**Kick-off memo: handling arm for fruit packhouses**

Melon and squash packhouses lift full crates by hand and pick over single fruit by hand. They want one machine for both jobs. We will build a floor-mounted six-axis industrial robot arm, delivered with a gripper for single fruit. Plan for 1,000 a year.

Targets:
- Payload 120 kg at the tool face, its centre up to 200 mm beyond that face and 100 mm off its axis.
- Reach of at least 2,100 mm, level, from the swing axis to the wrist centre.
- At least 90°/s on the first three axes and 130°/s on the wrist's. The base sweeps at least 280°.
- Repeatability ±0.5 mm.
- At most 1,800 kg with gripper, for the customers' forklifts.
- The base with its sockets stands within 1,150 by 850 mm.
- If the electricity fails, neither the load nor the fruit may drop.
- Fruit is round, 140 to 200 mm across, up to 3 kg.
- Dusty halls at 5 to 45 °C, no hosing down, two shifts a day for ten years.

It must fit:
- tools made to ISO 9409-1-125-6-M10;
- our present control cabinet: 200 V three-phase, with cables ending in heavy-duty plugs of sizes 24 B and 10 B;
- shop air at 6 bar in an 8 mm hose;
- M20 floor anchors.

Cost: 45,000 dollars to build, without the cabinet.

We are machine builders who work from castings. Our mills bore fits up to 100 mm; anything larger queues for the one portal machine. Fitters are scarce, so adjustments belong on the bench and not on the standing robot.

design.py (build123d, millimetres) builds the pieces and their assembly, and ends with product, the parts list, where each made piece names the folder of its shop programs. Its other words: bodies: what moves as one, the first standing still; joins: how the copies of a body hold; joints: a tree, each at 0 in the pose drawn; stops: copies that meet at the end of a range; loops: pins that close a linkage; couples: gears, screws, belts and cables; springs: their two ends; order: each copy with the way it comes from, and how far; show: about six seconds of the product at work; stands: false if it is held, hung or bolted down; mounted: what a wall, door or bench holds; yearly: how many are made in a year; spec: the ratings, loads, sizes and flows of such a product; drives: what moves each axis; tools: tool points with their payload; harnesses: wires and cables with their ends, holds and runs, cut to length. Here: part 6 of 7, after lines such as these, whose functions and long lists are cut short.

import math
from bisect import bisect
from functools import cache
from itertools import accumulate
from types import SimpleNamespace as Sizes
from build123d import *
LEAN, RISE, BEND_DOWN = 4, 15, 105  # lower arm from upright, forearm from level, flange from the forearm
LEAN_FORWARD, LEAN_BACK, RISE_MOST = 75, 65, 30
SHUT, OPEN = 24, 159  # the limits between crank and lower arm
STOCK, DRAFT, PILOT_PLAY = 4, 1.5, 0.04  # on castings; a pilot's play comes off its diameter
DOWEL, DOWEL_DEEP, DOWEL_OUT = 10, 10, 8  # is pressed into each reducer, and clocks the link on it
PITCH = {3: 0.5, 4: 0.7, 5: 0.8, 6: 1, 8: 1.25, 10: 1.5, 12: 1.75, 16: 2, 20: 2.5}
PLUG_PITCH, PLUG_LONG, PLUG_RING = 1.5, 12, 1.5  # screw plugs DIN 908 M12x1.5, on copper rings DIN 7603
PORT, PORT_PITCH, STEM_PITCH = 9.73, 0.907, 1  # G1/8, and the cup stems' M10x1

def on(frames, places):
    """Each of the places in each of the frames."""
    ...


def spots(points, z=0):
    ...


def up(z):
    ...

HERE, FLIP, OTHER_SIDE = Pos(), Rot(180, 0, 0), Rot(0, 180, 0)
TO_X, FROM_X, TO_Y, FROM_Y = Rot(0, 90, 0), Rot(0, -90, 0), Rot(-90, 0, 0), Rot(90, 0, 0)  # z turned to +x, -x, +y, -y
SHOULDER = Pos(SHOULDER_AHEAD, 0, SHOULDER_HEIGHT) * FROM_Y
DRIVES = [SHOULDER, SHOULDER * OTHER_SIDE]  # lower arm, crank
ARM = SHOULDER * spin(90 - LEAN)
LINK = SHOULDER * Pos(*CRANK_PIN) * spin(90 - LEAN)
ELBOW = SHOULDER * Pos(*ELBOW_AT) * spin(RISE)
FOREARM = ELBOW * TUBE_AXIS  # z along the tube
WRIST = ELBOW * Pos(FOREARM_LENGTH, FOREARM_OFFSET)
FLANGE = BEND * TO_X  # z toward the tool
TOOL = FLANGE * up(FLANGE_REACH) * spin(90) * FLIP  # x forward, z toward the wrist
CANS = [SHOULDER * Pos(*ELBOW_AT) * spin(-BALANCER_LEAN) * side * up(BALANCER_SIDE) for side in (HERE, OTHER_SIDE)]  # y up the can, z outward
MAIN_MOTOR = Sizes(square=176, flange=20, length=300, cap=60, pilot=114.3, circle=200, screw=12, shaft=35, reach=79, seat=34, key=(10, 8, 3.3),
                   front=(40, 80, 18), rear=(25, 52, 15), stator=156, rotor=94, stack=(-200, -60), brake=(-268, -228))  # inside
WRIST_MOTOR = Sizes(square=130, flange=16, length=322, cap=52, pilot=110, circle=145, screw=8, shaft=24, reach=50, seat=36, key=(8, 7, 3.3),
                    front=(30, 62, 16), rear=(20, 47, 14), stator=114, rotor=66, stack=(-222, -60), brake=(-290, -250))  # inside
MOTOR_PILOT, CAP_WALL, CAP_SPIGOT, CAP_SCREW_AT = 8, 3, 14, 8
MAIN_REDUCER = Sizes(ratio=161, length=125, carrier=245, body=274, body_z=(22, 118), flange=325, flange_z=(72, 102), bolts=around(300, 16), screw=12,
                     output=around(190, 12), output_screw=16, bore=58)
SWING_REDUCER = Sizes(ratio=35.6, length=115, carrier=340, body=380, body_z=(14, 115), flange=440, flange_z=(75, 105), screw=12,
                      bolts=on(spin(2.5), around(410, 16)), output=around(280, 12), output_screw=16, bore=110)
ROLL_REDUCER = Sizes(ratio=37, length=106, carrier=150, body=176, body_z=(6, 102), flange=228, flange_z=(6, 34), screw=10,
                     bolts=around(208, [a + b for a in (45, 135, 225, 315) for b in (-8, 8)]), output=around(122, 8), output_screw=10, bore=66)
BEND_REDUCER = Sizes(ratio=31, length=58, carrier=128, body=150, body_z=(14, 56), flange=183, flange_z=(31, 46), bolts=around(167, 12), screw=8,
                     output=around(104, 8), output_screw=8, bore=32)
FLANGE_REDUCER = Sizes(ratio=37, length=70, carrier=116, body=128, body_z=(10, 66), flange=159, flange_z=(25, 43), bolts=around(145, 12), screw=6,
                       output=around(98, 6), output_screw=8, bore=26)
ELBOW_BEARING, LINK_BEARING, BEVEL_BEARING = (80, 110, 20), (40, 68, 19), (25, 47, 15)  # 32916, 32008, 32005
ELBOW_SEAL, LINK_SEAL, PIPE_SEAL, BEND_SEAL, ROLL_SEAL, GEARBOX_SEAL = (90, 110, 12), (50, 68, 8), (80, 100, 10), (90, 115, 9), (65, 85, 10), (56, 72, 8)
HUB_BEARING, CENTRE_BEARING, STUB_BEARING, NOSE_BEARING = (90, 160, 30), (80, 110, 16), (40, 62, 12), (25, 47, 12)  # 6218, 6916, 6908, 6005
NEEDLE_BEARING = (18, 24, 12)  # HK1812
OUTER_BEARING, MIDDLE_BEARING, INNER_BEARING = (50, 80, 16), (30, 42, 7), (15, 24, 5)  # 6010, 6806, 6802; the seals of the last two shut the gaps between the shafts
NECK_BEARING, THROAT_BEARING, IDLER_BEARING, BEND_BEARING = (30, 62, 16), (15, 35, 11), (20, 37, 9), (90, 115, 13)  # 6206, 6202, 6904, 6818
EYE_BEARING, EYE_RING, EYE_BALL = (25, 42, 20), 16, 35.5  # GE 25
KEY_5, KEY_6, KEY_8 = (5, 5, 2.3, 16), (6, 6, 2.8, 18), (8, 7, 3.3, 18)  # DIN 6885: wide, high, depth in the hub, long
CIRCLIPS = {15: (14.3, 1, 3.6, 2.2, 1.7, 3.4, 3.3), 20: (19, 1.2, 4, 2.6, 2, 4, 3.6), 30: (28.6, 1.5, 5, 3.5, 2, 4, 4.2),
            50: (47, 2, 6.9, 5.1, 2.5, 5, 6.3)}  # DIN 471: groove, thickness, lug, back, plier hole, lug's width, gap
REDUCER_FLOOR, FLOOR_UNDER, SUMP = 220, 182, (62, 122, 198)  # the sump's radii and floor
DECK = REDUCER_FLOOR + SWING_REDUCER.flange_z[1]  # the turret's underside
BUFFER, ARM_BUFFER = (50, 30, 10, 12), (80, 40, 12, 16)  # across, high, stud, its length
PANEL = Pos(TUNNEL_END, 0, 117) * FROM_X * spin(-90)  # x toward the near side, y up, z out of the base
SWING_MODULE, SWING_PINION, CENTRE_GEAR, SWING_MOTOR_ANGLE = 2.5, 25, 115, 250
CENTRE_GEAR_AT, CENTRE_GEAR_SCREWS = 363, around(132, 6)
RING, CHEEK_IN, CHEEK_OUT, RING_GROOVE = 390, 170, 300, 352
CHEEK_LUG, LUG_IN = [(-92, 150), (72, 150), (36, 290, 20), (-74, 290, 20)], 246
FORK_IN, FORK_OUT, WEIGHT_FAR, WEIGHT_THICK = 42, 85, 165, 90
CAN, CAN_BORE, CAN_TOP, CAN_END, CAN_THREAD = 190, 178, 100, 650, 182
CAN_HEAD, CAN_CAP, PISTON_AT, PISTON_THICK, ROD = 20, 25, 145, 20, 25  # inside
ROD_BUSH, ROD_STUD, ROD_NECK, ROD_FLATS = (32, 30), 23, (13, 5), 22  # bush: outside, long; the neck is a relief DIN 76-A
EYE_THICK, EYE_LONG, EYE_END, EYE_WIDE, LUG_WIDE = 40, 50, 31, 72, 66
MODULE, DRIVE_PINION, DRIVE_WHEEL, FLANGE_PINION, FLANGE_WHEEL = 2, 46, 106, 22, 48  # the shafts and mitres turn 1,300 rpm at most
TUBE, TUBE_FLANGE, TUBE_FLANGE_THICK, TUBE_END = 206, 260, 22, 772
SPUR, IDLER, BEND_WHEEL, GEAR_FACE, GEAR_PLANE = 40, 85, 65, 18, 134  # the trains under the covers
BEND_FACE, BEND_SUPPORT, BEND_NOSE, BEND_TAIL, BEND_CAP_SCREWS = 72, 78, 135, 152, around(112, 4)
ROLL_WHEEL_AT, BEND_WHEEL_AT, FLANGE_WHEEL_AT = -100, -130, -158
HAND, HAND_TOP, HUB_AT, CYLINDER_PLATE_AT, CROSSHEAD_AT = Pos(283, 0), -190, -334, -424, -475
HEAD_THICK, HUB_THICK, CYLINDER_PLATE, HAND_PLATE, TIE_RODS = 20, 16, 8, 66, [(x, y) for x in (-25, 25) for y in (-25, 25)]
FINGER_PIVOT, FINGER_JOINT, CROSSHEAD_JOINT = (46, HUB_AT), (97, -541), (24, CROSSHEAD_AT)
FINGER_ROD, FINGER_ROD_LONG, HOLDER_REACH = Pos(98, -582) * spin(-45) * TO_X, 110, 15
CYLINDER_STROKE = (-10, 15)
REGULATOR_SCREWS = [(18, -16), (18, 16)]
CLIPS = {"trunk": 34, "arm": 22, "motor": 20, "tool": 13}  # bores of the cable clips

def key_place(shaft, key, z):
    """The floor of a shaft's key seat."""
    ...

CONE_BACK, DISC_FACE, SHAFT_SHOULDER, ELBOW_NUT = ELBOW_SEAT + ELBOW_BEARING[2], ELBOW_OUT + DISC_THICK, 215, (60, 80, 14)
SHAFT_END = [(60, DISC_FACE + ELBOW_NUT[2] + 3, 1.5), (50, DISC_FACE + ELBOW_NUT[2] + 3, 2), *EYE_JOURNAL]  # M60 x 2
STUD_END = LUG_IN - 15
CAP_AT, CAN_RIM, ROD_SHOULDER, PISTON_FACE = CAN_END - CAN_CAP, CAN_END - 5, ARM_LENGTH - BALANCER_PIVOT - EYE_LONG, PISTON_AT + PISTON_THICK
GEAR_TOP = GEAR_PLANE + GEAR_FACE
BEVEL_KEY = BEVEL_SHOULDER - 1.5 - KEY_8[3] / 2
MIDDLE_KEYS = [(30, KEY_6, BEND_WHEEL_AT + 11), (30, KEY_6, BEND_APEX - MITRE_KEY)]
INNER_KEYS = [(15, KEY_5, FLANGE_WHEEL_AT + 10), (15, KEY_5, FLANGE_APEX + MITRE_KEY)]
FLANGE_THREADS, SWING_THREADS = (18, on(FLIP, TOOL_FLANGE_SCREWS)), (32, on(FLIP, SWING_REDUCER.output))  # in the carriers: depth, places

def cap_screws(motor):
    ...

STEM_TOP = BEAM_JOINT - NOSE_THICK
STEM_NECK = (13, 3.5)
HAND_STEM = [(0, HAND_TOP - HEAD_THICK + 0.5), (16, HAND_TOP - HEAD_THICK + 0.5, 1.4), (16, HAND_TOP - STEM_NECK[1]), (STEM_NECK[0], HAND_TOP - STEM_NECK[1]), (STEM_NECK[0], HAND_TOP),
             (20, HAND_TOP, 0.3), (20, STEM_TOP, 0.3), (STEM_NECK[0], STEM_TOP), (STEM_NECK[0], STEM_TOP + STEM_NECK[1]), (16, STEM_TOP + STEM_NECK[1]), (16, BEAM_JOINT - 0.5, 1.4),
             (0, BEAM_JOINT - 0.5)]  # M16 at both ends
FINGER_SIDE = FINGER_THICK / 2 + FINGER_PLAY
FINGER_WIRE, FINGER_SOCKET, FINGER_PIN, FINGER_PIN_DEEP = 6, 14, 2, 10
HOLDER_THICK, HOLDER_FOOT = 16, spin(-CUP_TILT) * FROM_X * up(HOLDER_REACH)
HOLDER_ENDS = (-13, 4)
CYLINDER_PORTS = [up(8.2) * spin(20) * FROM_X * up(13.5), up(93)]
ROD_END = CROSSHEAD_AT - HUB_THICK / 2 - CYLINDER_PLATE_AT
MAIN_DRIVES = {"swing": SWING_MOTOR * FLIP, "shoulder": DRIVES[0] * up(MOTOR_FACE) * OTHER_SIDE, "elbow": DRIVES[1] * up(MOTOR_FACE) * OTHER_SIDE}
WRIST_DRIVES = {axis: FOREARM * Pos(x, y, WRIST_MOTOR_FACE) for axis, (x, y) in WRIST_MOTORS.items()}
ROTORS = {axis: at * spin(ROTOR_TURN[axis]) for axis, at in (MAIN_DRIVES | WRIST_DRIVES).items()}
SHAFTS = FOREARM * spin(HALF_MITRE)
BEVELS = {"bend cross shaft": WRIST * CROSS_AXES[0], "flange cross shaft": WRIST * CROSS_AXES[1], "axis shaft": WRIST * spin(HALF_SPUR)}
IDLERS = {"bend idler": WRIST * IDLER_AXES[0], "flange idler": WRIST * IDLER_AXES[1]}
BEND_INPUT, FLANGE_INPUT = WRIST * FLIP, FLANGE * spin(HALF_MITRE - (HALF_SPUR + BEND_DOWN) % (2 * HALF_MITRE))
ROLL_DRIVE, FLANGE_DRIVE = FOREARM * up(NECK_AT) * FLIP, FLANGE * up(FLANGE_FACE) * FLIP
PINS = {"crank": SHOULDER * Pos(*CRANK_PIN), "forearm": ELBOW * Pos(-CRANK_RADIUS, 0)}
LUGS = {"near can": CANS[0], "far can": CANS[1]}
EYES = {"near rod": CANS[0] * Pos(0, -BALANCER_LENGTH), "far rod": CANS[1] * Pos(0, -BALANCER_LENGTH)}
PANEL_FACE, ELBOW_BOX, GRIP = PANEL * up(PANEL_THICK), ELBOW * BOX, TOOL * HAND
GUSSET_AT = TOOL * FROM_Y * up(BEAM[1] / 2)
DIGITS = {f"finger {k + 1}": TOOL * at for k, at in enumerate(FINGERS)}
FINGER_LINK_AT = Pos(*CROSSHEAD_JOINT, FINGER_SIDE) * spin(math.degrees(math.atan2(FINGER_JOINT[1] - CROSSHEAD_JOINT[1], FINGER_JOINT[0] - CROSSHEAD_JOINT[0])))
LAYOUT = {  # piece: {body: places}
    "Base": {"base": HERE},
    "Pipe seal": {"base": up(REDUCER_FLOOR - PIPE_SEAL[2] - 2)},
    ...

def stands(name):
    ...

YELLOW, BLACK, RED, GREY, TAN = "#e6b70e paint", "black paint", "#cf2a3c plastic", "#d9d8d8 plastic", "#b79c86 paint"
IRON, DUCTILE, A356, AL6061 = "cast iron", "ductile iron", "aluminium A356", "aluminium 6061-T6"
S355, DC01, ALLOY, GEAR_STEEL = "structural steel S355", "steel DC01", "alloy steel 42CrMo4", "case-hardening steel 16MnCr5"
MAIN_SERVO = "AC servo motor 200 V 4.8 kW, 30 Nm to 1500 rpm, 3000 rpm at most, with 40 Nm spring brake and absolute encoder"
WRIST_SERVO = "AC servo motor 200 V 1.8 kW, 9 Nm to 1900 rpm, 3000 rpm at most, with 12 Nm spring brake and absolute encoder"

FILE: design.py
MAIN_UNIT = f"two-stage cycloidal reducer size 320, ratio {MAIN_REDUCER.ratio}, main bearings for 7 kNm, spigots {MAIN_REDUCER.body} h7"
SWING_UNIT = f"hollow cycloidal reducer size 320, ratio {SWING_REDUCER.ratio}, main bearings for 20 kNm, with centre pinion and its lower bearing"
ROLL_UNIT = f"hollow single-stage cycloidal reducer size 60, ratio {ROLL_REDUCER.ratio}, with input shaft on bearings"
BEND_UNIT = f"single-stage cycloidal reducer size 60, ratio {BEND_REDUCER.ratio}, with input shaft on bearings"
FLANGE_UNIT = f"single-stage cycloidal reducer size 42, ratio {FLANGE_REDUCER.ratio}, with input shaft and its front bearing"
REGULATOR_UNIT, CYLINDER_UNIT = "pressure regulator 0.5 to 8 bar, push-in inlet 8 mm, outlet 6 mm", "air cylinder ISO 6432 20 x 25, short rear cap with axial port"


def made(folder, material, finish, threads=None):
    return {"folder": folder, "material": material, "finish": finish} | ({"threads": threads} if threads else {})


def unit(name, finish, material, grams, threads=None):
    return {"bought": name, "finish": finish, "material": material, "grams": grams} | ({"threads": threads} if threads else {})


def screw(size, long):
    return {"bought": f"ISO4762 M{size}x{long}", "finish": "blackened steel"}


def bearing(name, size, grams):
    return unit("{}, {} x {} x {}".format(name, *size), "steel", "steel", grams)


def seal(size):
    return unit("rotary shaft seal {} x {} x {}, type A, nbr".format(*size), "black rubber", "rubber NBR", size[1] // 2)


def key(size):
    return unit("parallel key DIN6885 A {0} x {1} x {3}, steel C45".format(*size), "steel", "steel", round(size[0] * size[1] * size[3] * 0.0073, 1))


def circlip(shaft, grams):
    d, thick = CIRCLIPS[shaft][:2]
    return unit(f"shaft circlip DIN 471 {shaft} x {thick}, groove {d} x {thick + (0.1 if thick < 2 else 0.15):g}", "blackened steel", "spring steel", grams)


def buffer(size, grams):
    return unit("polyurethane stop buffer {} x {} with M{} stud".format(*size), "black rubber", "rubber", grams, [male(size[2], -size[3])])


def clip(kind):
    return unit(f"cushioned cable clamp {CLIPS[kind]} mm for an M6 screw", "blackened steel", "steel", CLIPS[kind])


def point(frame, *at):
    return [round(v, 4) for v in (frame * Pos(*at) if at else frame).position]


def way(frame, *local):
    """A direction of the frame, its z if none is given."""
    return [round(v, 7) for v in (frame * Pos(*(local or (0, 0, 1)))).position - frame.position]


def male(d, tip, pitch=None, root=0):
    return {"male": True, "d": d, "pitch": pitch or PITCH[d], "from": [0, 0, root], "to": [0, 0, tip]}


def females(d, depth, places, pitch=None):
    return [{"male": False, "d": d, "pitch": pitch or PITCH[d], "from": point(at), "to": point(at, 0, 0, -depth)} for at in places]


def case_threads(reducer):
    return females(reducer.screw, reducer.flange_z[1] - reducer.flange_z[0], on(up(reducer.flange_z[1]), reducer.bolts))


def cap_threads(motor):
    return females(4, 14, on(up(-motor.length - CAP_SCREW_AT), cap_screws(motor)))


PIECES = {
    "Base": made("base", IRON, YELLOW),
    "Pipe seal": seal(PIPE_SEAL),
    "Swing stop": made("swing_stop", S355, YELLOW),
    "Swing stop screw": screw(16, 55),
    "Stop buffer": buffer(BUFFER, 110),
    "Arm buffer": buffer(ARM_BUFFER, 360),
    "Link dowel": {"bought": "ISO2338 10x18"},
    "Swing reducer case": unit(SWING_UNIT, "steel", "steel", 22000),
    "Swing reducer carrier": unit(SWING_UNIT, "steel", "steel", 52000, females(16, *SWING_THREADS)),
    "Swing reducer input": unit(SWING_UNIT, "steel", "steel", 5500, females(8, 20, on(up(CENTRE_GEAR_AT - REDUCER_FLOOR), CENTRE_GEAR_SCREWS))),
    "Swing carrier screw": screw(16, 65),
    "Centre gear": made("centre_gear", GEAR_STEEL, "steel"),
    "Centre gear screw": screw(8, 40),
    "Centre bearing outer ring": bearing("ball bearing 6916", CENTRE_BEARING, 260),
    "Centre bearing inner ring": bearing("ball bearing 6916", CENTRE_BEARING, 130),
    "Turret": made("turret", DUCTILE, YELLOW),
    "Turret hub screw": screw(12, 50),
    "Cable pipe": made("cable_pipe", S355, "blackened steel"),
    "Pipe bush": made("pipe_bush", "acetal (POM)", "black plastic"),
    "Cable mast": made("cable_mast", S355, YELLOW),
    "Mast screw": screw(6, 16),
    "Stop block": made("stop_block", S355, YELLOW),
    "Stop block screw": screw(12, 75),
    "Main motor case": unit(MAIN_SERVO, BLACK, "aluminium", 6500, cap_threads(MAIN_MOTOR)),
    "Main motor stator": unit(MAIN_SERVO, "copper", "steel", 13000),
    "Main motor brake": unit(MAIN_SERVO, "blackened steel", "steel", 5000),
    "Main motor encoder": unit(MAIN_SERVO, "black plastic", "aluminium", 250),
    "Main motor rotor": unit(MAIN_SERVO, "steel", "steel", 8500, females(8, 22, [up(MAIN_MOTOR.reach)])),
    "Main motor front outer ring": unit(MAIN_SERVO, "steel", "steel", 250),
    "Main motor front inner ring": unit(MAIN_SERVO, "steel", "steel", 120),
    "Main motor rear outer ring": unit(MAIN_SERVO, "steel", "steel", 90),
    "Main motor rear inner ring": unit(MAIN_SERVO, "steel", "steel", 40),
    "Main encoder cap": made("main_encoder_cap", "ABS", RED),
    "Main cap screw": screw(4, 10),
    "Main motor O-ring": {"bought": "ORING 110x2.5"},
    "Main motor screw": screw(12, 35),
    "Swing pinion": made("swing_pinion", GEAR_STEEL, "steel"),
    "Swing pinion washer": unit("shaft end washer 9 x 48 x 4", "blackened steel", "steel", 55),
    "Pinion screw": screw(8, 20),
    "Main reducer case": unit(MAIN_UNIT, "blackened steel", "steel", 14000),
    "Main reducer carrier": unit(MAIN_UNIT, "steel", "steel", 30000),
    "Main reducer input gear": unit(MAIN_UNIT, "steel", "steel", 1200),
    "Input gear screw": screw(8, 80),
    "Main reducer O-ring": {"bought": f"ORING {MAIN_REDUCER.body - 5}x3"},
    "Main carrier screw": screw(16, 140),
    "Motor plate": made("motor_plate", IRON, YELLOW),
    "Motor plate screw": screw(12, 90),
    "Plug ring": unit("flat sealing ring DIN 7603 12 x 16 x 1.5, copper, for M12", "copper", "copper, annealed", 1.1),
    "Grease plug": unit("screw plug DIN908 M12x1.5, steel, hexagon socket 6", "blackened steel", "steel", 13, [male(12, -PLUG_LONG, PLUG_PITCH)]),
    "Grease nipple": unit("grease nipple DIN 71412 A M6", "zinc steel", "steel", 3, [male(6, -5.5)]),
    "Drain plug": unit("taper screw plug DIN906 M12x1.5, steel, hexagon socket 6", "blackened steel", "steel", 7, [male(12, -10, PLUG_PITCH)]),
    "Blanking screw": screw(6, 10),
    "Lower arm": made("lower_arm", DUCTILE, YELLOW),
    "Arm cover": made("arm_cover", DC01, YELLOW),
    "Arm cover screw": screw(6, 12),
    "Overtravel switch": unit("inductive proximity switch 24 V, 8 mm range, normally closed, M8 socket at its back", "black plastic", "PBT", 120),
    "Switch screw": screw(4, 30),
    "Crank": made("crank", IRON, YELLOW),
    "Overtravel dog": made("overtravel_dog", S355, "blackened steel"),
    "Dog screw": screw(6, 16),
    "Hub bearing outer ring": bearing("ball bearing 6218-2RS", HUB_BEARING, 1433),
    "Hub bearing inner ring": bearing("ball bearing 6218-2RS", HUB_BEARING, 717),
    "Counterweight": made("counterweight", IRON, YELLOW),
    "Counterweight screw": screw(16, 90),
    "Parallel link": made("parallel_link", DUCTILE, YELLOW),
    "Link bearing cup": bearing("taper roller bearing 32008", LINK_BEARING, 89),
    "Link bearing cone": bearing("taper roller bearing 32008", LINK_BEARING, 181),
    "Link seal": seal(LINK_SEAL),
    "Link pin": made("link_pin", ALLOY, "blackened steel", [male(40, FORK_OUT + 16, 1.5, FORK_OUT)]),
    "Link pin screw": screw(8, 25),
    "Pin sleeve": made("pin_sleeve", ALLOY, "steel"),
    "Cone spacer": made("cone_spacer", ALLOY, "steel"),
    "Pin locknut": unit("self-locking bearing locknut GUK M40x1.5", "zinc steel", "steel", 95, females(40, 9, [up(9)], 1.5)),
    "Elbow bearing cup": bearing("taper roller bearing 32916", ELBOW_BEARING, 175),
    "Elbow bearing cone": bearing("taper roller bearing 32916", ELBOW_BEARING, 375),
    "Elbow seal": seal(ELBOW_SEAL),
    "Elbow housing": made("elbow_housing", A356, YELLOW),
    "Elbow trunnion": made("elbow_trunnion", ALLOY, "blackened steel"),
    "Elbow shaft": made("elbow_shaft", ALLOY, "blackened steel", [male(60, side * SHAFT_END[0][1], 2, side * (DISC_FACE - 4)) for side in (1, -1)]),
    "Elbow spacer": made("elbow_spacer", S355, "blackened steel"),
    "Elbow locknut": unit("self-locking bearing locknut GUK M60x2", "blackened steel", "steel", 210, females(60, 11, [up(11)], 2)),
    "Trunnion screw": screw(10, 30),
    "Balancer stud": made("balancer_stud", ALLOY, "blackened steel", [male(40, STUD_END, 1.5, LUG_IN + 3)]),
    "Stud locknut": unit("self-locking bearing locknut GUK M40x1.5", "zinc steel", "steel", 95, females(40, 9, [up(9)], 1.5)),
    "Balancer can": made("balancer_can", S355, YELLOW, females(CAN_THREAD, CAN_CAP - 2, [up(CAN_RIM)], 2)),
    "Can head": made("can_head", S355, YELLOW),
    "Can lug": made("can_lug", S355, YELLOW),
    "Can cap": made("can_cap", S355, YELLOW, [male(CAN_THREAD, CAP_AT, 2, CAN_RIM - 4)]),
    "Rod bush": unit("sintered bronze bush 25 x 32 x 30", "bronze", "sintered bronze", 64),
    "Can breather": unit("flat sintered breather G1/8", "bronze", "brass", 6, [male(PORT, -6, PORT_PITCH)]),
    "Outer balancer spring": made("outer_balancer_spring", "spring steel", "blackened steel"),
    "Inner balancer spring": made("inner_balancer_spring", "spring steel", "blackened steel"),
    "Balancer rod": made("balancer_rod", ALLOY, "chrome", [male(16, ROD_SHOULDER + ROD_STUD, 2, ROD_SHOULDER + ROD_NECK[1]), male(16, PISTON_AT - 21, 2, PISTON_AT + 4)]),
    "Balancer piston": made("balancer_piston", S355, "steel"),
    "Piston guide ring": unit("slit piston guide ring 9.5 x 2.5, PTFE with bronze, for a 178 bore", "brown plastic", "PTFE", 40),
    "Piston nut": {"bought": "ISO7040 M16"},
    "Rod eye": made("rod_eye", S355, YELLOW, females(16, 26, [Pos(0, EYE_LONG) * TO_Y])),
    "Eye set screw": {"bought": "ISO4026 M6x12", "finish": "blackened steel"},
    "Eye bearing outer ring": bearing("spherical plain bearing GE25 ES-2RS, sealed, with grease groove", EYE_BEARING, 60),
    "Eye bearing inner ring": bearing("spherical plain bearing GE25 ES-2RS, sealed, with grease groove", EYE_BEARING, 55),
    "Eye washer": made("eye_washer", "steel C45", "blackened steel"),
    "Eye screw": screw(10, 25),
    "Wrist motor case": unit(WRIST_SERVO, BLACK, "aluminium", 2400, cap_threads(WRIST_MOTOR)),
    "Wrist motor stator": unit(WRIST_SERVO, "copper", "steel", 6000),
    "Wrist motor brake": unit(WRIST_SERVO, "blackened steel", "steel", 2000),
    "Wrist motor encoder": unit(WRIST_SERVO, "black plastic", "aluminium", 250),
    "Wrist motor rotor": unit(WRIST_SERVO, "steel", "steel", 4000, females(8, 22, [up(WRIST_MOTOR.reach)])),
    "Wrist motor front outer ring": unit(WRIST_SERVO, "steel", "steel", 135),
    "Wrist motor front inner ring": unit(WRIST_SERVO, "steel", "steel", 65),
    "Wrist motor rear outer ring": unit(WRIST_SERVO, "steel", "steel", 75),
    "Wrist motor rear inner ring": unit(WRIST_SERVO, "steel", "steel", 35),
    "Wrist encoder cap": made("wrist_encoder_cap", "ABS", RED),
    "Wrist cap screw": screw(4, 10),
    "Wrist motor O-ring": {"bought": "ORING 106x2.5"},
    "Wrist motor screw": screw(8, 30),
    "Roll pinion": made("roll_pinion", GEAR_STEEL, "steel"),
    "Bend pinion": made("bend_pinion", GEAR_STEEL, "steel"),
    "Flange pinion": made("flange_pinion", GEAR_STEEL, "steel"),
    "Wrist pinion washer": unit("shaft end washer 9 x 30 x 4", "blackened steel", "steel", 20),
    "Forearm tube": made("forearm_tube", A356, YELLOW),
    "Roll seal": seal(ROLL_SEAL),
    "Gearbox seal": seal(GEARBOX_SEAL),
    "Forearm screw": screw(12, 45),
    "Forearm washer": unit("plain washer ISO 7089 13 x 24 x 2.5 for M12, hardened to 300 HV", "blackened steel", "steel", 6.3),
    "Forearm dowel": {"bought": "ISO2338 8x18"},
    "Bearing retainer": made("bearing_retainer", S355, "blackened steel"),
    "Retainer screw": screw(5, 12),
    "Outer shaft": made("outer_shaft", ALLOY, "steel"),
    "Middle shaft": made("middle_shaft", ALLOY, "steel"),
    "Inner shaft": made("inner_shaft", ALLOY, "steel"),
    "Needle bearing": bearing("drawn cup needle bearing HK1812", NEEDLE_BEARING, 13),
    "Middle stub": made("middle_stub", ALLOY, "steel"),
    "Inner stub": made("inner_stub", ALLOY, "steel"),
    "Roll wheel": made("roll_wheel", GEAR_STEEL, "steel"),
    "Bend wheel": made("bend_wheel", GEAR_STEEL, "steel"),
    "Flange wheel": made("flange_wheel", GEAR_STEEL, "steel"),
    "Outer shaft bearing outer ring": bearing("ball bearing 6010", OUTER_BEARING, 174),
    "Outer shaft bearing inner ring": bearing("ball bearing 6010", OUTER_BEARING, 86),
    "Middle shaft bearing outer ring": bearing("ball bearing 6806-2RS", MIDDLE_BEARING, 18),
    "Middle shaft bearing inner ring": bearing("ball bearing 6806-2RS", MIDDLE_BEARING, 9),
    "Inner shaft bearing outer ring": bearing("ball bearing 6802-2RS", INNER_BEARING, 6),
    "Inner shaft bearing inner ring": bearing("ball bearing 6802-2RS", INNER_BEARING, 3),
    "Neck bearing outer ring": bearing("ball bearing 6206", NECK_BEARING, 134),
    "Neck bearing inner ring": bearing("ball bearing 6206", NECK_BEARING, 66),
    "Stub bearing outer ring": bearing("ball bearing 6908", STUB_BEARING, 76),
    "Stub bearing inner ring": bearing("ball bearing 6908", STUB_BEARING, 38),
    "Throat bearing outer ring": bearing("ball bearing 6202", THROAT_BEARING, 30),
    "Throat bearing inner ring": bearing("ball bearing 6202", THROAT_BEARING, 15),
    "Middle shaft spacer": unit("spacer ring 30 x 36 x 2", "steel", "steel", 5),
    "Inner shaft spacer": unit("spacer ring 15 x 20 x 2", "steel", "steel", 2),
    "Key 5x5": key(KEY_5),
    "Key 6x6": key(KEY_6),
    "Key 8x7": key(KEY_8),
    "Circlip 15": circlip(15, 0.72),
    "Circlip 20": circlip(20, 1.3),
    "Circlip 30": circlip(30, 3.2),
    "Circlip 50": circlip(50, 9.8),
    "Roll reducer case": unit(ROLL_UNIT, YELLOW, "steel", 6500, case_threads(ROLL_REDUCER)),
    "Roll reducer carrier": unit(ROLL_UNIT, "steel", "steel", 7500),
    "Roll reducer input": unit(ROLL_UNIT, "steel", "steel", 1700),
    "Roll case screw": screw(10, 35),
    "Roll carrier screw": screw(10, 120),
    "Wrist housing": made("wrist_housing", A356, YELLOW),
    "Wrist gasket": made("wrist_gasket", "rubber NBR", "black rubber"),
    "Wrist cover": made("wrist_cover", A356, YELLOW),
    "Wrist cover screw": screw(6, 25),
    "Neck sleeve": made("neck_sleeve", AL6061, "aluminium"),
    "Bend mitre gear": made("bend_mitre_gear", GEAR_STEEL, "steel"),
    "Flange mitre gear": made("flange_mitre_gear", GEAR_STEEL, "steel"),
    "Bearing cartridge": made("bearing_cartridge", "steel C45", "steel"),
    "Cartridge screw": screw(6, 20),
    "Bevel bearing cup": bearing("taper roller bearing 32005", BEVEL_BEARING, 36),
    "Bevel bearing cone": bearing("taper roller bearing 32005", BEVEL_BEARING, 74),
    "Bevel shaft": made("bevel_shaft", GEAR_STEEL, "steel", [male(20, GEAR_TOP + 9, 1, GEAR_TOP + 1.5)]),
    "Bevel shim": unit("shim ring 25 x 35 x 0.5, steel, DIN 988", "steel", "steel", 1.85),
    "Wrist spur": made("wrist_spur", GEAR_STEEL, "steel"),
    "Bevel washer": unit("thrust washer WS 81104, 20 x 35 x 2.75, hardened and ground", "steel", "steel", 14),
    "Bevel locknut": unit("self-locking bearing locknut GUK M20x1", "zinc steel", "steel", 21, females(20, 6, [up(6)], 1)),
    "Idler pin": made("idler_pin", ALLOY, "steel"),
    "Idler bearing outer ring": bearing("ball bearing 6904", IDLER_BEARING, 24),
    "Idler bearing inner ring": bearing("ball bearing 6904", IDLER_BEARING, 12),
    "Wrist idler": made("wrist_idler", GEAR_STEEL, "steel"),
    "Bend input wheel": made("bend_input_wheel", GEAR_STEEL, "steel"),
    "Bend reducer case": unit(BEND_UNIT, "steel", "steel", 2400),
    "Bend reducer carrier": unit(BEND_UNIT, "steel", "steel", 4400),
    "Bend reducer input": unit(BEND_UNIT, "steel", "steel", 400),
    "Bend case screw": screw(8, 30),
    "Bend carrier screw": screw(8, 65),
    "Bend body": made("bend_body", DUCTILE, BLACK),
    "Bend bearing outer ring": bearing("ball bearing 6818", BEND_BEARING, 187),
    "Bend bearing inner ring": bearing("ball bearing 6818", BEND_BEARING, 93),
    "Bend seal": seal(BEND_SEAL),
    "Nose bearing outer ring": bearing("ball bearing 6005", NOSE_BEARING, 52),
    "Nose bearing inner ring": bearing("ball bearing 6005", NOSE_BEARING, 26),
    "Bend cap": made("bend_cap", AL6061, "grey paint"),
    "Bend cap screw": screw(5, 16),
    "Flange reducer case": unit(FLANGE_UNIT, "blackened steel", "steel", 1900),
    "Flange reducer carrier": unit(FLANGE_UNIT, "blackened steel", "steel", 4200, females(8, *FLANGE_THREADS)),
    "Flange reducer input": unit(FLANGE_UNIT, "steel", "steel", 550),
    "Flange case screw": screw(6, 30),
    "Tool flange": made("tool_flange", "steel C45", "blackened steel"),
    "Tool flange screw": screw(8, 25),
    "Connector panel": made("connector_panel", DC01, YELLOW),
    "Panel screw": screw(6, 16),
    "Contact washer": unit("toothed contact washer M6, 6.1 x 14", "zinc steel", "steel", 1.4),
    "Panel shelf": made("panel_shelf", DC01, "zinc steel"),
    "Shelf screw": screw(6, 16),
    "Shelf nut": {"bought": "ISO7040 M6"},
    "Panel socket": unit("modular heavy-duty bulkhead connector 24 B: four 3-pole modules 40 A, two 12-pole modules 10 A, two earth contacts, 250 V", "grey paint", "aluminium", 340),
    "Signal socket": unit("heavy-duty bulkhead connector 10 B, 42 crimp contacts 10 A", "grey paint", "aluminium", 200),
    "Socket screw": screw(4, 8),
    "Battery case": unit("battery case with lid and four 1.5 V D cells", "black plastic", "ABS", 680),
    "Air inlet": unit("bulkhead push-in fitting 8 mm, M16x1", "nickel", "brass", 40, [male(16, -18, 1)]),
    "Air inlet nut": unit("hex lock nut M16x1", "nickel", "brass", 3, females(16, 2.5, [up(2.5)], 1)),
    "Earth screw": screw(6, 12),
    "Earth nut": {"bought": "ISO7040 M6"},
    "Arm earth screw": screw(6, 10),
    "Base earth washer": unit("toothed contact washer M8, 8.2 x 18", "zinc steel", "steel", 2.4),
    "Base earth screw": screw(8, 12),
    "Board spacer": unit("round spacer M3 x 10, bore 3.2, outside 6, nylon", "white plastic", "PA6", 0.2),
    "Encoder board": made("encoder_board", "FR4", "green"),
    "Encoder board screw": screw(3, 16),
    "Trunk clip": clip("trunk"),
    "Harness clip": clip("arm"),
    "Motor cable clip": clip("motor"),
    "Tool cable clip": clip("tool"),
    "Cable guide": unit("sliding hose guide 22 mm with M6 stud", "black plastic", "PA6", 40, [male(6, -10, 1)]),
    "Cheek gland": unit("split flange cable gland for a 90 mm opening, with gasket and NBR insert for 14 mm", "black plastic", "PA6", 220),
    "Cheek gland screw": screw(6, 20),
    "Trunk clip screw": screw(6, 16),
    "Trunk clip nut": {"bought": "ISO7040 M6"},
    "Harness clip screw": screw(6, 12),
    "Motor cable clip screw": screw(6, 12),
    "Tool cable clip screw": screw(6, 10),
    "Junction box": made("junction_box", DC01, YELLOW),
    "Junction lid": made("junction_lid", DC01, YELLOW),
    "Junction lid screw": screw(4, 6),
    "Junction clip screw": screw(6, 12),
    "Junction clip nut": {"bought": "ISO7040 M6"},
    "Junction spacer": made("junction_spacer", AL6061, "aluminium"),
    "Junction screw": screw(6, 150),
    "Large gland": unit("cable gland M32x1.5", "black plastic", "PA6", 30, [male(32, -9, 1.5)]),
    "Large gland nut": unit("hex lock nut M32x1.5", "nickel", "brass", 11, females(32, 4, [up(4)], 1.5)),
    "Small gland": unit("cable gland M20x1.5", "grey plastic", "PA6", 12, [male(20, -9, 1.5)]),
    "Small gland nut": unit("hex lock nut M20x1.5", "nickel", "brass", 5, females(20, 3, [up(3)], 1.5)),
    "Elbow box": made("elbow_box", "ABS", GREY),
    "Box lid": made("box_lid", "ABS", GREY),
    "Box washer": unit("large washer DIN 9021 6.4 x 18 x 1.6", "zinc steel", "steel", 3),
    "Box screw": screw(6, 16),
    "Lid screw": {"bought": "TAPPING 4.2x32"},
    "Valve board": made("valve_board", "FR4", "green"),
    "Valve board screw": {"bought": "TAPPING 2.9x9.5"},
    "Air tap": unit("in-line shut-off valve, push-in 8 mm", "black plastic", "PBT", 30, females(4, 8, [FLIP])),
    "Air tap screw": screw(4, 10),
    "Adapter plate": made("adapter_plate", "steel C45", "blackened steel"),
    "Adapter screw": screw(10, 20),
    "Adapter dowel": {"bought": "ISO2338 10x20"},
    "Upper beam": made("upper_beam", "aluminium 6063-T6", "aluminium"),
    "Lower beam": made("lower_beam", "aluminium 6063-T6", "aluminium"),
    "Beam washer": {"bought": "ISO7089 M8"},
    "Beam bolt": screw(8, 160),
    "Slot nut": unit("T-slot nut M6 for slot 10", "zinc steel", "steel", 14, females(6, 11, [HERE])),
    "Nose plate": made("nose_plate", AL6061, "aluminium"),
    "Nose screw": screw(6, 30),
    "Cable gusset": made("cable_gusset", AL6061, "aluminium"),
    "Gusset screw": screw(6, 20),
    "Valve island": unit("valve island, two 5/2 solenoid valves with spring return, 24 V 2 W, push-in 6 mm, 4 mm to the cylinder", "black plastic", "aluminium", 520),
    "Valve screw": screw(6, 35),
    "Vacuum ejector": unit("vacuum ejector with silencer, non-return valve and a one-way throttled blow-off port on its vacuum side, push-in supply and blow-off 6 mm, vacuum 8 mm", "black plastic", "PA6", 140),
    "Ejector screw": screw(6, 16),
    "Regulator body": unit(REGULATOR_UNIT, "#2f62ad paint", "aluminium", 300, females(6, 14, on(FLIP, spots(REGULATOR_SCREWS)))),
    "Regulator bonnet": unit(REGULATOR_UNIT, "black plastic", "PA6", 80),
    "Regulator lock ring": unit(REGULATOR_UNIT, RED, "PA6", 20),
    "Regulator screw": screw(6, 30),
    "Vacuum manifold": made("vacuum_manifold", AL6061, "aluminium"),
    "Manifold screw": screw(6, 30),
    "Manifold fitting": unit("push-in pneumatic fitting G1/8, 8 mm tube, straight, 10 bar", "nickel", "brass", 16, [male(PORT, -6, PORT_PITCH)]),
    "Hand stem": made("hand_stem", ALLOY, "blackened steel", [male(16, HAND_STEM[0][1], 2, HAND_TOP - STEM_NECK[1]), male(16, HAND_STEM[-1][1], 2, STEM_TOP + STEM_NECK[1])]),
    "Hand head": made("hand_head", AL6061, "aluminium", females(16, HEAD_THICK, [up(HEAD_THICK)])),
    "Finger hub": made("finger_hub", AL6061, "aluminium"),
    "Cylinder plate": made("cylinder_plate", AL6061, "aluminium"),
    "Upper spacer": made("upper_spacer", AL6061, "aluminium"),
    "Lower spacer": made("lower_spacer", AL6061, "aluminium"),
    "Tie rod": {"bought": "ROD M6x260"},
    "Tie rod nut": {"bought": "ISO7040 M6"},
    "Cylinder barrel": unit(CYLINDER_UNIT, "stainless steel", "stainless steel", 150, [male(22, -20, 1.5), *females(PORT, 7, CYLINDER_PORTS, PORT_PITCH)]),
    "Cylinder rod": unit(CYLINDER_UNIT, "chrome", "steel", 55, [male(8, ROD_END, 1.25, ROD_END + 20)]),
    "Cylinder nut": unit("cylinder nose nut M22x1.5", "zinc steel", "steel", 14, females(22, 6, [up(6)], 1.5)),
    "Cylinder fitting": unit("straight push-in connector G1/8 for 4 mm tube, hexagon 13", "nickel", "brass", 12, [male(PORT, -5.5, PORT_PITCH)]),
    "Crosshead": made("crosshead", AL6061, "aluminium", females(8, HUB_THICK, [up(HUB_THICK / 2)])),
    "Crosshead nut": {"bought": "ISO4035 M8"},
    "Finger": made("finger", AL6061, TAN),
    "Finger link": made("finger_link", AL6061, TAN),
    "Finger pivot washer": {"bought": "NYLON M6"},
    "Finger pivot screw": unit("shoulder screw 6 x 12, M5, ISO 7379, 12.9", "blackened steel", "steel", 6, [male(5, -9.5)]),
    "Finger rod": made("finger_rod", ALLOY, "blackened steel", [male(FINGER_WIRE, FINGER_ROD_LONG + 6, root=FINGER_ROD_LONG - 8)]),
    "Finger rod pin": unit("slotted spring pin ISO 8752 2 x 10, heavy duty, 2.82 kN", "blackened steel", "spring steel", 0.15),
    "Finger rod nut": {"bought": "ISO4035 M6"},
    "Cup holder": made("cup_holder", AL6061, "aluminium", females(FINGER_WIRE, 8, [HOLDER_FOOT])),
    "Cup stem": unit("suction cup stem M10x1 with flow check valve, push-in 8 mm", "nickel", "brass", 60, [male(10, -30, STEM_PITCH, HOLDER_ENDS[1])]),
    "Suction cup": unit("bellows suction cup 45 mm, push-on", "#8f9a1c rubber", "silicone", 14),
}
COPIES = {f"{name}-{k + 1}": where for name in LAYOUT for k, where in enumerate(stands(name))}


def copies(name, body=None):
    return [f"{name}-{k + 1}" for k, (its, _) in enumerate(stands(name)) if body in (None, its)]


def share(name, k, among):
    """The k-th of so many equal shares of a piece's copies."""
    every = copies(name)
    return every[(k - 1) * len(every) // among:k * len(every) // among]


BODIES = {}
for copy_name, (body_name, _) in COPIES.items():
    BODIES.setdefault(body_name, []).append(copy_name)


# ---------------------------------------------------------------- joins
def joined(how, name, *hosts):
    """Each copy of the piece with the nearest copy of the hosts on its own body."""
    def nearest(copy):
        body, at = COPIES[copy]
        return min((c for host in hosts for c in copies(host, body)), key=lambda c: (COPIES[c][1] * up(1)).position.sub(at.position).length)
    return [[copy, nearest(copy), how] for copy in copies(name)]


# Seals, bushes, the dowel and the ball bearings' bores get their grip from their tolerance classes, so their seats and journals are drawn at the nominal size
# Screws without a locking nut go in with threadlocker, and flanges without a ring or gasket with anaerobic sealant; neither is listed as a join
PRESSED = [("Pipe seal", "Base"), ("Cable pipe", "Turret"), ("Link bearing cup", "Parallel link"), ("Link seal", "Parallel link"), ("Pipe bush", "Cable pipe"),
           ("Elbow bearing cup", "Lower arm"), ("Elbow seal", "Lower arm"), ("Hub bearing outer ring", "Crank"), ("Centre bearing outer ring", "Centre gear"),
           ("Roll seal", "Forearm tube"), ("Gearbox seal", "Forearm tube"), ("Stub bearing inner ring", "Middle stub"), ("Nose bearing outer ring", "Bend body"),
           ("Link dowel", "Swing reducer carrier", "Swing reducer case", "Main reducer carrier", "Roll reducer carrier", "Bend reducer carrier"), ("Forearm dowel", "Elbow housing"),
           ("Balancer stud", "Turret"), ("Rod bush", "Can cap"), ("Needle bearing", "Middle stub"), ("Eye bearing outer ring", "Can lug", "Rod eye"),
           ("Outer shaft bearing outer ring", "Forearm tube"), ("Outer shaft bearing inner ring", "Outer shaft"), ("Middle shaft bearing outer ring", "Outer shaft"),
           ("Middle shaft bearing inner ring", "Middle shaft"), ("Inner shaft bearing outer ring", "Middle shaft"), ("Inner shaft bearing inner ring", "Inner shaft"),
           ("Neck bearing outer ring", "Neck sleeve"), ("Neck bearing inner ring", "Middle stub"), ("Throat bearing outer ring", "Wrist housing"),
           ("Throat bearing inner ring", "Inner stub"), ("Bevel bearing cup", "Bearing cartridge"), ("Idler pin", "Wrist housing"), ("Idler bearing outer ring", "Wrist idler"),
           ("Idler bearing inner ring", "Idler pin"), ("Bend bearing outer ring", "Bend body"), ("Bend seal", "Bend body"),
           ("Adapter dowel", "Tool flange"), ("Finger rod pin", "Finger"), ("Suction cup", "Cup stem")]
SNAPPED = [("Circlip 15", "Inner shaft", "Flange reducer input"), ("Circlip 20", "Idler pin", "Bend reducer input"), ("Circlip 50", "Outer shaft"),
           ("Piston guide ring", "Balancer piston")]
WELDED = [("Can head", "Balancer can"), ("Can lug", "Can head")]  # MAG, all round
JOINS = [join for how, pairs in (("press", PRESSED), ("snap", SNAPPED), ("weld", WELDED)) for pair in pairs for join in joined(how, *pair)]
JOINS += [["Circlip 30-1", "Middle shaft-1", "snap"], ["Circlip 30-2", "Middle stub-1", "snap"]]


# ---------------------------------------------------------------- joints and gearing
def hinge(name, carrier, moves, frame, **more):
    return {"name": name, "type": "hinge", "on": carrier, "moves": moves, "at": point(frame), "axis": way(frame)} | more


DRIVEN = ("swing", "shoulder", "elbow", "roll", "bend", "flange", "grip")


def axis(name, carrier, moves, frame, low, high, **pose):
    """A driven joint; it starts from this pose, in which the brakes hold the others. The elbow gives way to the shoulder, and the crank to the elbow."""
    held = [other for other in (*DRIVEN, "crank") if other != {"shoulder": "elbow", "elbow": "crank"}.get(name)]
    return hinge(name, carrier, moves, frame, range=[low, high], after=dict.fromkeys(held, 0) | pose)


def spinning(body, carrier, frame):
    return hinge(body, carrier, body, frame)


def pinned(first, second, frame):
    return {"between": [first, second], "at": point(frame), "axis": way(frame)}


def geared(follows, drive, ratio, follower, driver, **more):
    return {"follows": follows, "drive": drive, "ratio": ratio, "between": [follower, driver]} | more


# Axis 3's motor turns the crank, which holds the forearm between 30 degrees above level and 105 below, and the controller also keeps the parallelogram from folding flat.
# One range can't say both, so its 135 degrees and its drive are listed at the elbow, "with" the shoulder
# "after" is no latch here, but the pose from which most of the range is free. With the crank held, the shoulder has only the elbow's 135 degrees of its 140;
# the gripper takes some of axis 5's, and near the base some of axis 3's
OPENING = 90 + LEAN + RISE  # between crank and lower arm

JOINTS = [
    axis("swing", "base", "turret", up(DECK), -165, 165),
    axis("shoulder", "turret", "lower arm", SHOULDER * up(CHEEK_IN), LEAN - LEAN_FORWARD, LEAN + LEAN_BACK, crank=OPEN - 90 - LEAN_FORWARD - RISE, bend=BEND_DOWN),
    axis("elbow", "lower arm", "forearm", ELBOW, SHUT - OPENING, OPEN - OPENING, shoulder=LEAN + 90 + RISE_MOST - OPEN),
    hinge("crank", "turret", "crank", SHOULDER * up(-CHEEK_IN)),
    hinge("link pivot", "crank", "link", LINK),
    axis("roll", "forearm", "wrist", FOREARM * up(TUBE_END), -300, 300),
    axis("bend", "wrist", "bend body", WRIST, BEND_DOWN - 130, BEND_DOWN + 130, flange=90),
    axis("flange", "bend body", "tool", FLANGE * up(BEND_NOSE), -360, 360, bend=BEND_DOWN - 60),
    axis("grip", "tool", "crosshead", GRIP * up(CYLINDER_PLATE_AT), *CYLINDER_STROKE) | {"type": "slide"},
    *(spinning(can, "forearm", at) for can, at in LUGS.items()),
    *(hinge(body, can, body, LUGS[can] * FROM_Y * up(CAP_AT), type="slide", range=[-1, 200]) for can, body in zip(LUGS, EYES)),
    *(spinning(f"{axis} rotor", "turret", at) for axis, at in MAIN_DRIVES.items()),
    *(spinning(f"{axis} rotor", "forearm", at) for axis, at in WRIST_DRIVES.items()),
    spinning("centre gear", "turret", up(DECK)),
    spinning("outer shaft", "forearm", FOREARM), spinning("middle shaft", "wrist", FOREARM), spinning("inner shaft", "wrist", FOREARM),
    *(spinning(body, "bend body" if body == "axis shaft" else "wrist", at) for body, at in (BEVELS | IDLERS).items()),
    spinning("bend wheel", "forearm", FOREARM * up(BEND_WHEEL_AT)), spinning("flange wheel", "forearm", FOREARM * up(FLANGE_WHEEL_AT)), spinning("axis spur", "wrist", WRIST * up(GEAR_PLANE)),
    spinning("bend input", "wrist", BEND_INPUT), spinning("flange input", "bend body", FLANGE),
    *(spinning(finger, "tool", at * Pos(*FINGER_PIVOT)) for finger, at in DIGITS.items()),
    *(spinning(f"{finger} link", "crosshead", at * FINGER_LINK_AT) for finger, at in DIGITS.items()),
]
# The wrist's axes are coupled: three wheels mesh on one link while their shafts mesh on the next.
# These wheels are keyed fast to their shafts; each is listed as a body of its own, with its key as the pin of a loop
LOOPS = [pinned("bend wheel", "middle shaft", SHAFTS * key_place(*MIDDLE_KEYS[0]) * FROM_X), pinned("flange wheel", "inner shaft", SHAFTS * key_place(*INNER_KEYS[0]) * FROM_X),
         pinned("axis spur", "axis shaft", BEVELS["axis shaft"] * key_place(25, KEY_8, BEVEL_KEY) * FROM_X),
         pinned("link", "forearm", PINS["forearm"]), *(pinned(body, "turret", at) for body, at in EYES.items()),
         *(pinned(f"{finger} link", finger, at * Pos(*FINGER_JOINT, FINGER_SIDE)) for finger, at in DIGITS.items())]
COUPLES = [
    geared("centre gear", "swing", SWING_REDUCER.ratio, "Swing reducer input-1", "Swing reducer carrier-1", unit=True),
    geared("swing rotor", "centre gear", CENTRE_GEAR / SWING_PINION, "Swing pinion-1", "Centre gear-1"),
    geared("shoulder rotor", "shoulder", -MAIN_REDUCER.ratio, "Main reducer input gear-1", "Main reducer carrier-1", unit=True),
    geared("elbow rotor", "crank", MAIN_REDUCER.ratio, "Main reducer input gear-2", "Main reducer carrier-2", unit=True),
    geared("outer shaft", "roll", -ROLL_REDUCER.ratio, "Roll reducer input-1", "Roll reducer carrier-1", unit=True),
    geared("roll rotor", "outer shaft", -DRIVE_WHEEL / DRIVE_PINION, "Roll pinion-1", "Roll wheel-1"),
    geared("bend input", "bend", -BEND_REDUCER.ratio, "Bend reducer input-1", "Bend reducer carrier-1", unit=True),
    geared("bend idler", "bend input", -BEND_WHEEL / IDLER, "Wrist idler-1", "Bend input wheel-1"),
    geared("bend cross shaft", "bend idler", -IDLER / SPUR, "Wrist spur-1", "Wrist idler-1"),
    geared("middle shaft", "bend cross shaft", 1, "Bend mitre gear-1", "Bevel shaft-1"),
    geared("bend rotor", "bend wheel", -DRIVE_WHEEL / DRIVE_PINION, "Bend pinion-1", "Bend wheel-1"),
    geared("flange input", "flange", FLANGE_REDUCER.ratio, "Flange reducer input-1", "Flange reducer carrier-1", unit=True),
    geared("axis shaft", "flange input", -1, "Bevel shaft-3", "Flange mitre gear-2"),
    geared("flange idler", "axis spur", -SPUR / IDLER, "Wrist idler-2", "Wrist spur-3"),
    geared("flange cross shaft", "flange idler", -IDLER / SPUR, "Wrist spur-2", "Wrist idler-2"),
    geared("inner shaft", "flange cross shaft", -1, "Flange mitre gear-1", "Bevel shaft-2"),
    geared("flange rotor", "flange wheel", -FLANGE_WHEEL / FLANGE_PINION, "Flange pinion-1", "Flange wheel-1"),
]


def servo(joint, motor, k, rated, peak, speed, **more):
    return {"joint": joint, "by": [f"{motor} motor stator-{k}", f"{motor} motor rotor-{k}"], "rated": rated, "peak": peak, "speed": speed, "brake": True} | more


# Overall ratios 164, 161, 161, 85, 116 and 81. "rated" is the motor's torque through the gearing, less its losses and no more than the wrist's reducers bear; "peak" is the reducer's.
# At full reach with 120 kg, weight asks 7,400 Nm about the shoulder axis: the crank's drive takes 2,200, and the balancers give 5,400 against the other 5,200.
AXIS_DRIVES = [servo("swing", "Main", 1, 4000, 7800, 100), servo("shoulder", "Main", 2, 4000, 7800, 110), servo("elbow", "Main", 3, 4000, 7800, 100, **{"with": "shoulder"}),
               servo("roll", "Wrist", 1, 600, 1500, 210), servo("bend", "Wrist", 2, 600, 1500, 150, **{"with": "roll"}), servo("flange", "Wrist", 3, 400, 1000, 210, **{"with": "bend"}),
               {"joint": "grip", "by": ["Cylinder barrel-1", "Cylinder rod-1"], "rated": 130, "peak": 155, "speed": 100}]


# ---------------------------------------------------------------- order of assembly
def first(*names):
    return [{"put": list(names)}]


def put(names, frame, travel, *local):
    return [{"put": [names] if isinstance(names, str) else names, "from": way(frame, *local), "travel": travel}]


def fit(names, travel=170, side=1):
    """Copies, or all of a piece, each along its own z; those that come the same way share a step."""
    steps = {}
    for copy in ([names] if names in COPIES else copies(names)) if isinstance(names, str) else names:
        steps.setdefault(tuple(round(v, 6) + 0.0 for v in way(COPIES[copy][1], 0, 0, side)), []).append(copy)
    return [{"put": together, "from": list(source), "travel": travel} for source, together in steps.items()]


def fits(*names, travel=170, side=1):
    return [step for name in names for step in fit(name, travel, side)]


def rings(name, k=1):
    return [f"{name} outer ring-{k}", f"{name} inner ring-{k}"]


def built(name, steps, frame, travel, *local):
    return [{"group": name, "steps": steps}] + put(f"@{name}", frame, travel, *local)


def reducer(name):
    return [f"{name} reducer {part}-1" for part in ("case", "carrier", "input")]


def motor_steps(size, k, axis, on_shaft):
    parts = [f"{size} motor {part}-{k}" for part in ("case", "stator", "brake", "encoder", "rotor")] + rings(f"{size} motor front", k) + rings(f"{size} motor rear", k)
    steps = first(*parts) + fits(f"{size} encoder cap-{k}", share(f"{size} cap screw", k, 3), f"{size} motor O-ring-{k}")
    steps += [step for copy in on_shaft for step in put(copy, ROTORS[axis], 200)]
    return built(f"{axis} motor", steps, ROTORS[axis], 420, 0, 0, -1) + fit(share(f"{size} motor screw", k, 3), 60)


def shoulder_steps(k, body):
    return (fits(copies("Main carrier screw", body), f"Main reducer O-ring-{k}", f"Motor plate-{k}", share("Motor plate screw", k, 2))
            + motor_steps("Main", k + 1, list(MAIN_DRIVES)[k], [f"Main reducer input gear-{k}", f"Input gear screw-{k}"]))


def dowel(body):
    return fit(copies("Link dowel", body), 30)


def main_reducer(k, body):
    return built(f"{body} drive", first(f"Main reducer case-{k}", f"Main reducer carrier-{k}") + dowel(body), DRIVES[k - 1], 170)


def balancer_steps(k):
    """The cap is screwed on under a press; a split spacer under the rod eye holds the unit at its length until it is on its pins."""
    down = CANS[k - 1] * FROM_Y
    plunger = first(f"Balancer rod-{k}") + fit(f"Balancer piston-{k}", side=-1) + fit(f"Piston nut-{k}") + fit(f"Piston guide ring-{k}", 60, -1)
    steps = (first(f"Balancer can-{k}") + put(f"Can head-{k}", down, 60, 0, 0, -1) + put(f"Can lug-{k}", down, 60, 0, 0, -1) + built(f"plunger {k}", plunger, down, 600)
             + put(f"Inner balancer spring-{k}", down, 600) + put(f"Outer balancer spring-{k}", down, 600) + fits(f"Can cap-{k}", f"Rod bush-{k}", share("Can breather", k, 2))
             + put(f"Rod eye-{k}", down, 60) + fits(f"Eye set screw-{k}", rings("Eye bearing", k), rings("Eye bearing", k + 2)))
    return built(f"balancer {k}", steps, CANS[k - 1], 200)


def cartridge_steps(k):
    at = COPIES[f"Bevel shaft-{k}"][1]
    steps = first(f"Bearing cartridge-{k}") + fits(share("Bevel bearing cup", k, 3), share("Bevel bearing cone", k, 3))
    steps += built(f"bevel {k}", first(f"Bevel shaft-{k}") + fit(f"Bevel shim-{k}"), at, 170, 0, 0, -1)
    steps += fits(f"Key 8x7-{k}", f"Wrist spur-{k}", f"Bevel washer-{k}", f"Bevel locknut-{k}")
    return built(f"cartridge {k}", steps, at, 170) + fit(share("Cartridge screw", k, 3))


def idler_steps(k):
    steps = first(f"Wrist idler-{k}") + fits(rings("Idler bearing", 2 * k - 1), rings("Idler bearing", 2 * k))
    return fit(f"Idler pin-{k}") + built(f"idler {k}", steps, COPIES[f"Idler pin-{k}"][1], 80) + fit(f"Circlip 20-{k}")


def from_rear(*names, travel=300):
    return [step for name in names for step in put(name, FOREARM, travel, 0, 0, -1)]


def finger_steps(k):
    at = DIGITS[f"finger {k}"]
    steps = (first(f"Finger-{k}") + fits(f"Finger rod-{k}", f"Finger rod pin-{k}", f"Finger rod nut-{k}") + put(f"Cup holder-{k}", at * FINGER_ROD, 40) + fit(f"Cup stem-{k}")
             + fit(f"Suction cup-{k}", 40, -1))
    pivots = lambda *ks: [[f"Finger pivot {part}-{k}" for k in ks] for part in ("washer", "screw")]
    return built(f"finger {k}", steps, at, 30) + fits(*pivots(k), f"Finger link-{k}", *pivots(k + 4, k + 8), travel=25)


def clip_steps(name, *ks, travel=200):
    return [step for k in ks for step in fits(f"{name}-{k}", f"{name} screw-{k}", travel=travel)]


# Axis 1 is built upside down on the turret, and then turned onto its foot
SWING_STEPS = (first("Turret-1")
               + built("swing drive", first(*reducer("Swing")) + dowel("turret") + dowel("base") + fits("Centre gear", "Centre gear screw", rings("Centre bearing")), FLIP, 200) + fit("Turret hub screw")
               + built("foot", first("Base-1") + fits("Pipe seal", "Swing stop", "Swing stop screw", copies("Stop buffer", "base")), FLIP, 200)
               + fit("Swing carrier screw", 100) + fit("Cable pipe", 300) + fit("Pipe bush", 60))
ARM_STEPS = (first("Crank-1") + fits(rings("Hub bearing"), "Overtravel dog", "Dog screw")
             + built("lower arm", first("Lower arm-1") + fit(copies("Arm buffer", "lower arm"), 40), SHOULDER, 300))
ELBOW_STEPS = (fit("Elbow spacer", 300) + fits("Elbow bearing cup", "Elbow bearing cone") + fit("Elbow seal", side=-1)
               + built("elbow", first("Elbow housing-1") + fit(copies("Arm buffer", "forearm"), 40), ELBOW, 300, 0, 1, 0)
               + fit("Elbow trunnion-2") + fit("Elbow shaft", 620) + fit("Elbow trunnion-1", 250) + fits("Elbow locknut", "Trunnion screw"))
ARM_CLIP_STEPS = [step for k in (1, 2) for step in [{"put": [f"Harness clip-{k}"], "path": [way(ARM, 0, -30, -10), way(ARM, 0, 0, -200)]}, *fit(f"Harness clip screw-{k}")]]
BEND_STEPS = (first("Bend body-1") + fits(rings("Bend bearing"), rings("Nose bearing")) + fit("Bend seal", side=-1)
              + built("flange drive", first(*reducer("Flange")) + fit("Key 5x5-3"), FLANGE, 200) + fit("Flange mitre gear-2", 220, -1) + fit("Circlip 15-2", 220)
              + fits("Flange case screw", "Tool flange", "Tool flange screw", "Bend cap", "Bend cap screw"))
# The throat bearing is pressed onto the inner stub by its inner ring. The wrist housing is then warmed to 90 C, so that the outer ring drops in with no force through the balls
FOREARM_STEPS = (
    first("Wrist housing-1")
    + built("inner stub", first("Inner stub-1") + fits("Key 5x5-2", "Flange mitre gear-1", rings("Throat bearing")), FOREARM, 300, 0, 0, -1)
    + built("middle stub", first("Middle stub-1") + from_rear("Needle bearing-1") + fit(rings("Stub bearing"))
            + built("neck", first("Neck sleeve-1") + fit(rings("Neck bearing")), FOREARM, 200) + fit("Key 6x6-4") + put("Bend mitre gear-1", FOREARM, 60) + fit("Circlip 30-2"), FOREARM, 300, 0, 0, -1)
    + built("roll drive", first(*reducer("Roll")) + dowel("wrist"), FOREARM, 300, 0, 0, -1) + fit("Roll carrier screw") + from_rear("Inner shaft-1", "Middle shaft-1", travel=1050)
    + built("outer shaft", first("Outer shaft-1") + fit("Key 6x6-2"), FOREARM, 900, 0, 0, -1) + built("tube", first("Forearm tube-1") + fits("Roll seal", "Gearbox seal"), FOREARM, 1000, 0, 0, -1)
    + [{"put": [copy], "path": [[-37 * v for v in way(FOREARM)], [a - b for a, b in zip(point(ROLL_DRIVE * at), point(ROLL_DRIVE))]]}
       for copy, at in zip(copies("Roll case screw"), ROLL_REDUCER.bolts)]
    + from_rear(rings("Outer shaft bearing")) + fits("Bearing retainer", "Retainer screw")
    + fit("Key 6x6-1") + from_rear("Roll wheel-1", "Circlip 50-1", rings("Middle shaft bearing"), "Middle shaft spacer-1")
    + fit("Key 6x6-3") + from_rear("Bend wheel-1", "Circlip 30-1", rings("Inner shaft bearing"), "Inner shaft spacer-1") + fit("Key 5x5-1") + from_rear("Flange wheel-1", "Circlip 15-1")
    + built("bend body", BEND_STEPS, WRIST, 350, 1, 0, 0) + built("bend drive", first(*reducer("Bend")) + dowel("bend body"), BEND_INPUT, 120) + fits("Bend case screw", "Bend carrier screw")
    + cartridge_steps(1) + cartridge_steps(2) + cartridge_steps(3) + fit("Key 6x6-5", 30) + fits("Bend input wheel", "Circlip 20-3") + idler_steps(1) + idler_steps(2)
    + fits("Wrist gasket", "Wrist cover", "Wrist cover screw"))
PANEL_STEPS = (first("Connector panel-1") + fits("Panel socket", "Signal socket", "Battery case", "Socket screw", "Air inlet", "Air inlet nut", "Earth screw-1", "Earth nut-1") + put("Panel shelf-1", TO_X, 60)
               + fits("Shelf screw", "Shelf nut", "Board spacer", "Encoder board", "Encoder board screw") + clip_steps("Trunk clip", 1) + fit("Trunk clip nut-1"))
JUNCTION_STEPS = (first("Junction box-1") + fits("Large gland", "Large gland nut", "Small gland-1", "Small gland nut-1")
                  + fits("Motor cable clip-2", "Tool cable clip-4", "Junction clip screw", "Junction clip nut", travel=30))
BOX_STEPS = first("Elbow box-1") + fits(copies("Small gland")[1:], copies("Small gland nut")[1:], "Air tap", "Air tap screw", "Valve board", "Valve board screw", travel=90)
HAND_STEPS = (first("Cylinder plate-1") + fits(["Cylinder barrel-1", "Cylinder rod-1"], "Cylinder nut") + fits("Crosshead nut", "Crosshead", side=-1)
              + fits("Lower spacer", "Finger hub", "Upper spacer", "Hand head", "Tie rod", travel=260) + fit("Tie rod nut", 20) + fit("Cylinder fitting", 40) + fit("Hand stem")
              + [step for k in (1, 2, 3, 4) for step in finger_steps(k)])
ORDER = (
    SWING_STEPS + put("Cable mast-1", HERE, 300) + fit("Mast screw")
    + motor_steps("Main", 1, "swing", ["Swing pinion-1", "Swing pinion washer-1", "Pinion screw-1"])
    + put("Stop block-1", FROM_X, 200) + fits("Stop block screw", copies("Stop buffer", "turret"), copies("Arm buffer", "turret"), "Balancer stud", "Stud locknut")
    + main_reducer(2, "crank") + [{"group": "arms", "steps": ARM_STEPS}, {"put": ["@arms"], "path": [[0, -DOWEL_OUT - STOCK - 1, 0], [0, 0, 700]]}]
    + shoulder_steps(2, "crank") + main_reducer(1, "lower arm") + shoulder_steps(1, "lower arm") + ELBOW_STEPS
    + built("link", first("Parallel link-1") + fits("Link bearing cup", "Cone spacer", "Link bearing cone") + fit("Link seal", side=-1), FROM_X, 400)
    + fit("Link pin", 300, -1) + fits("Link pin screw", "Pin sleeve", "Pin locknut", "Counterweight", "Counterweight screw")
    + fit("Forearm dowel", 30) + built("forearm", FOREARM_STEPS, FOREARM, 400) + fits(*copies("Forearm washer"), *copies("Forearm screw"), travel=300)
    + [step for k, axis in enumerate(WRIST_DRIVES, 1)
       for step in motor_steps("Wrist", k, axis, [f"{axis.title()} pinion-1", f"Wrist pinion washer-{k}", f"Pinion screw-{k + 1}"])]
    + fits("Plug ring", "Grease plug", "Drain plug", "Blanking screw", "Base earth washer", "Base earth screw", travel=30)
    + balancer_steps(1) + balancer_steps(2) + fits("Eye washer", "Eye screw") + fit("Grease nipple", 20)
    + fits("Cable guide", "Junction spacer") + built("junction box", JUNCTION_STEPS, ELBOW, 200) + fit("Junction screw") + built("elbow box", BOX_STEPS, ELBOW, 200) + fits("Box washer", "Box screw")
    # The arm's harness is drawn in with its lower end out of the base, and wired to the panel there. The panel then slides in, and the clips are closed from the base upward
    + built("connector panel", PANEL_STEPS, PANEL, 350) + fits("Contact washer", "Panel screw") + clip_steps("Trunk clip", 2, travel=60) + fit("Trunk clip nut-2", 30)
    + fits("Cheek gland", "Cheek gland screw", travel=40) + ARM_CLIP_STEPS + fit("Arm earth screw") + clip_steps("Harness clip", 3) + clip_steps("Motor cable clip", 1)
    + fit("Earth screw-2") + fit("Earth nut-2", 20) + put("Junction lid-1", ELBOW, 130, 0, -1, 0) + fit("Junction lid screw", 30)
    + fit("Adapter dowel") + fit("Adapter plate", side=-1) + fit("Adapter screw") + fits("Upper beam", "Lower beam", side=-1) + fits("Beam washer", "Beam bolt")
    + put(copies("Slot nut")[:-2], TOOL, 120, 1, 0, 0) + put(copies("Slot nut")[-2:], TOOL, 120, -1, 0, 0) + fit("Nose plate", side=-1) + fit("Nose screw")
    + put(["Regulator body-1", "Regulator bonnet-1", "Regulator lock ring-1"], TOOL, 100, 1, 0, 0) + fit("Regulator screw")
    + fits("Valve island", "Valve screw", "Vacuum ejector", "Ejector screw", travel=80) + put("Cable gusset-1", TOOL, 250, 0, 0, -1) + fit("Gusset screw", 80) + put("Vacuum manifold-1", GUSSET_AT, 80)
    + fits("Manifold screw", "Manifold fitting", travel=40) + clip_steps("Tool cable clip", 1, 2, 3) + built("hand", HAND_STEPS, TOOL, 60, 0, 0, -1)
    + fit("Overtravel switch", 150) + fits("Switch screw", "Arm cover", "Arm cover screw", travel=30) + fits("Box lid", "Lid screw"))
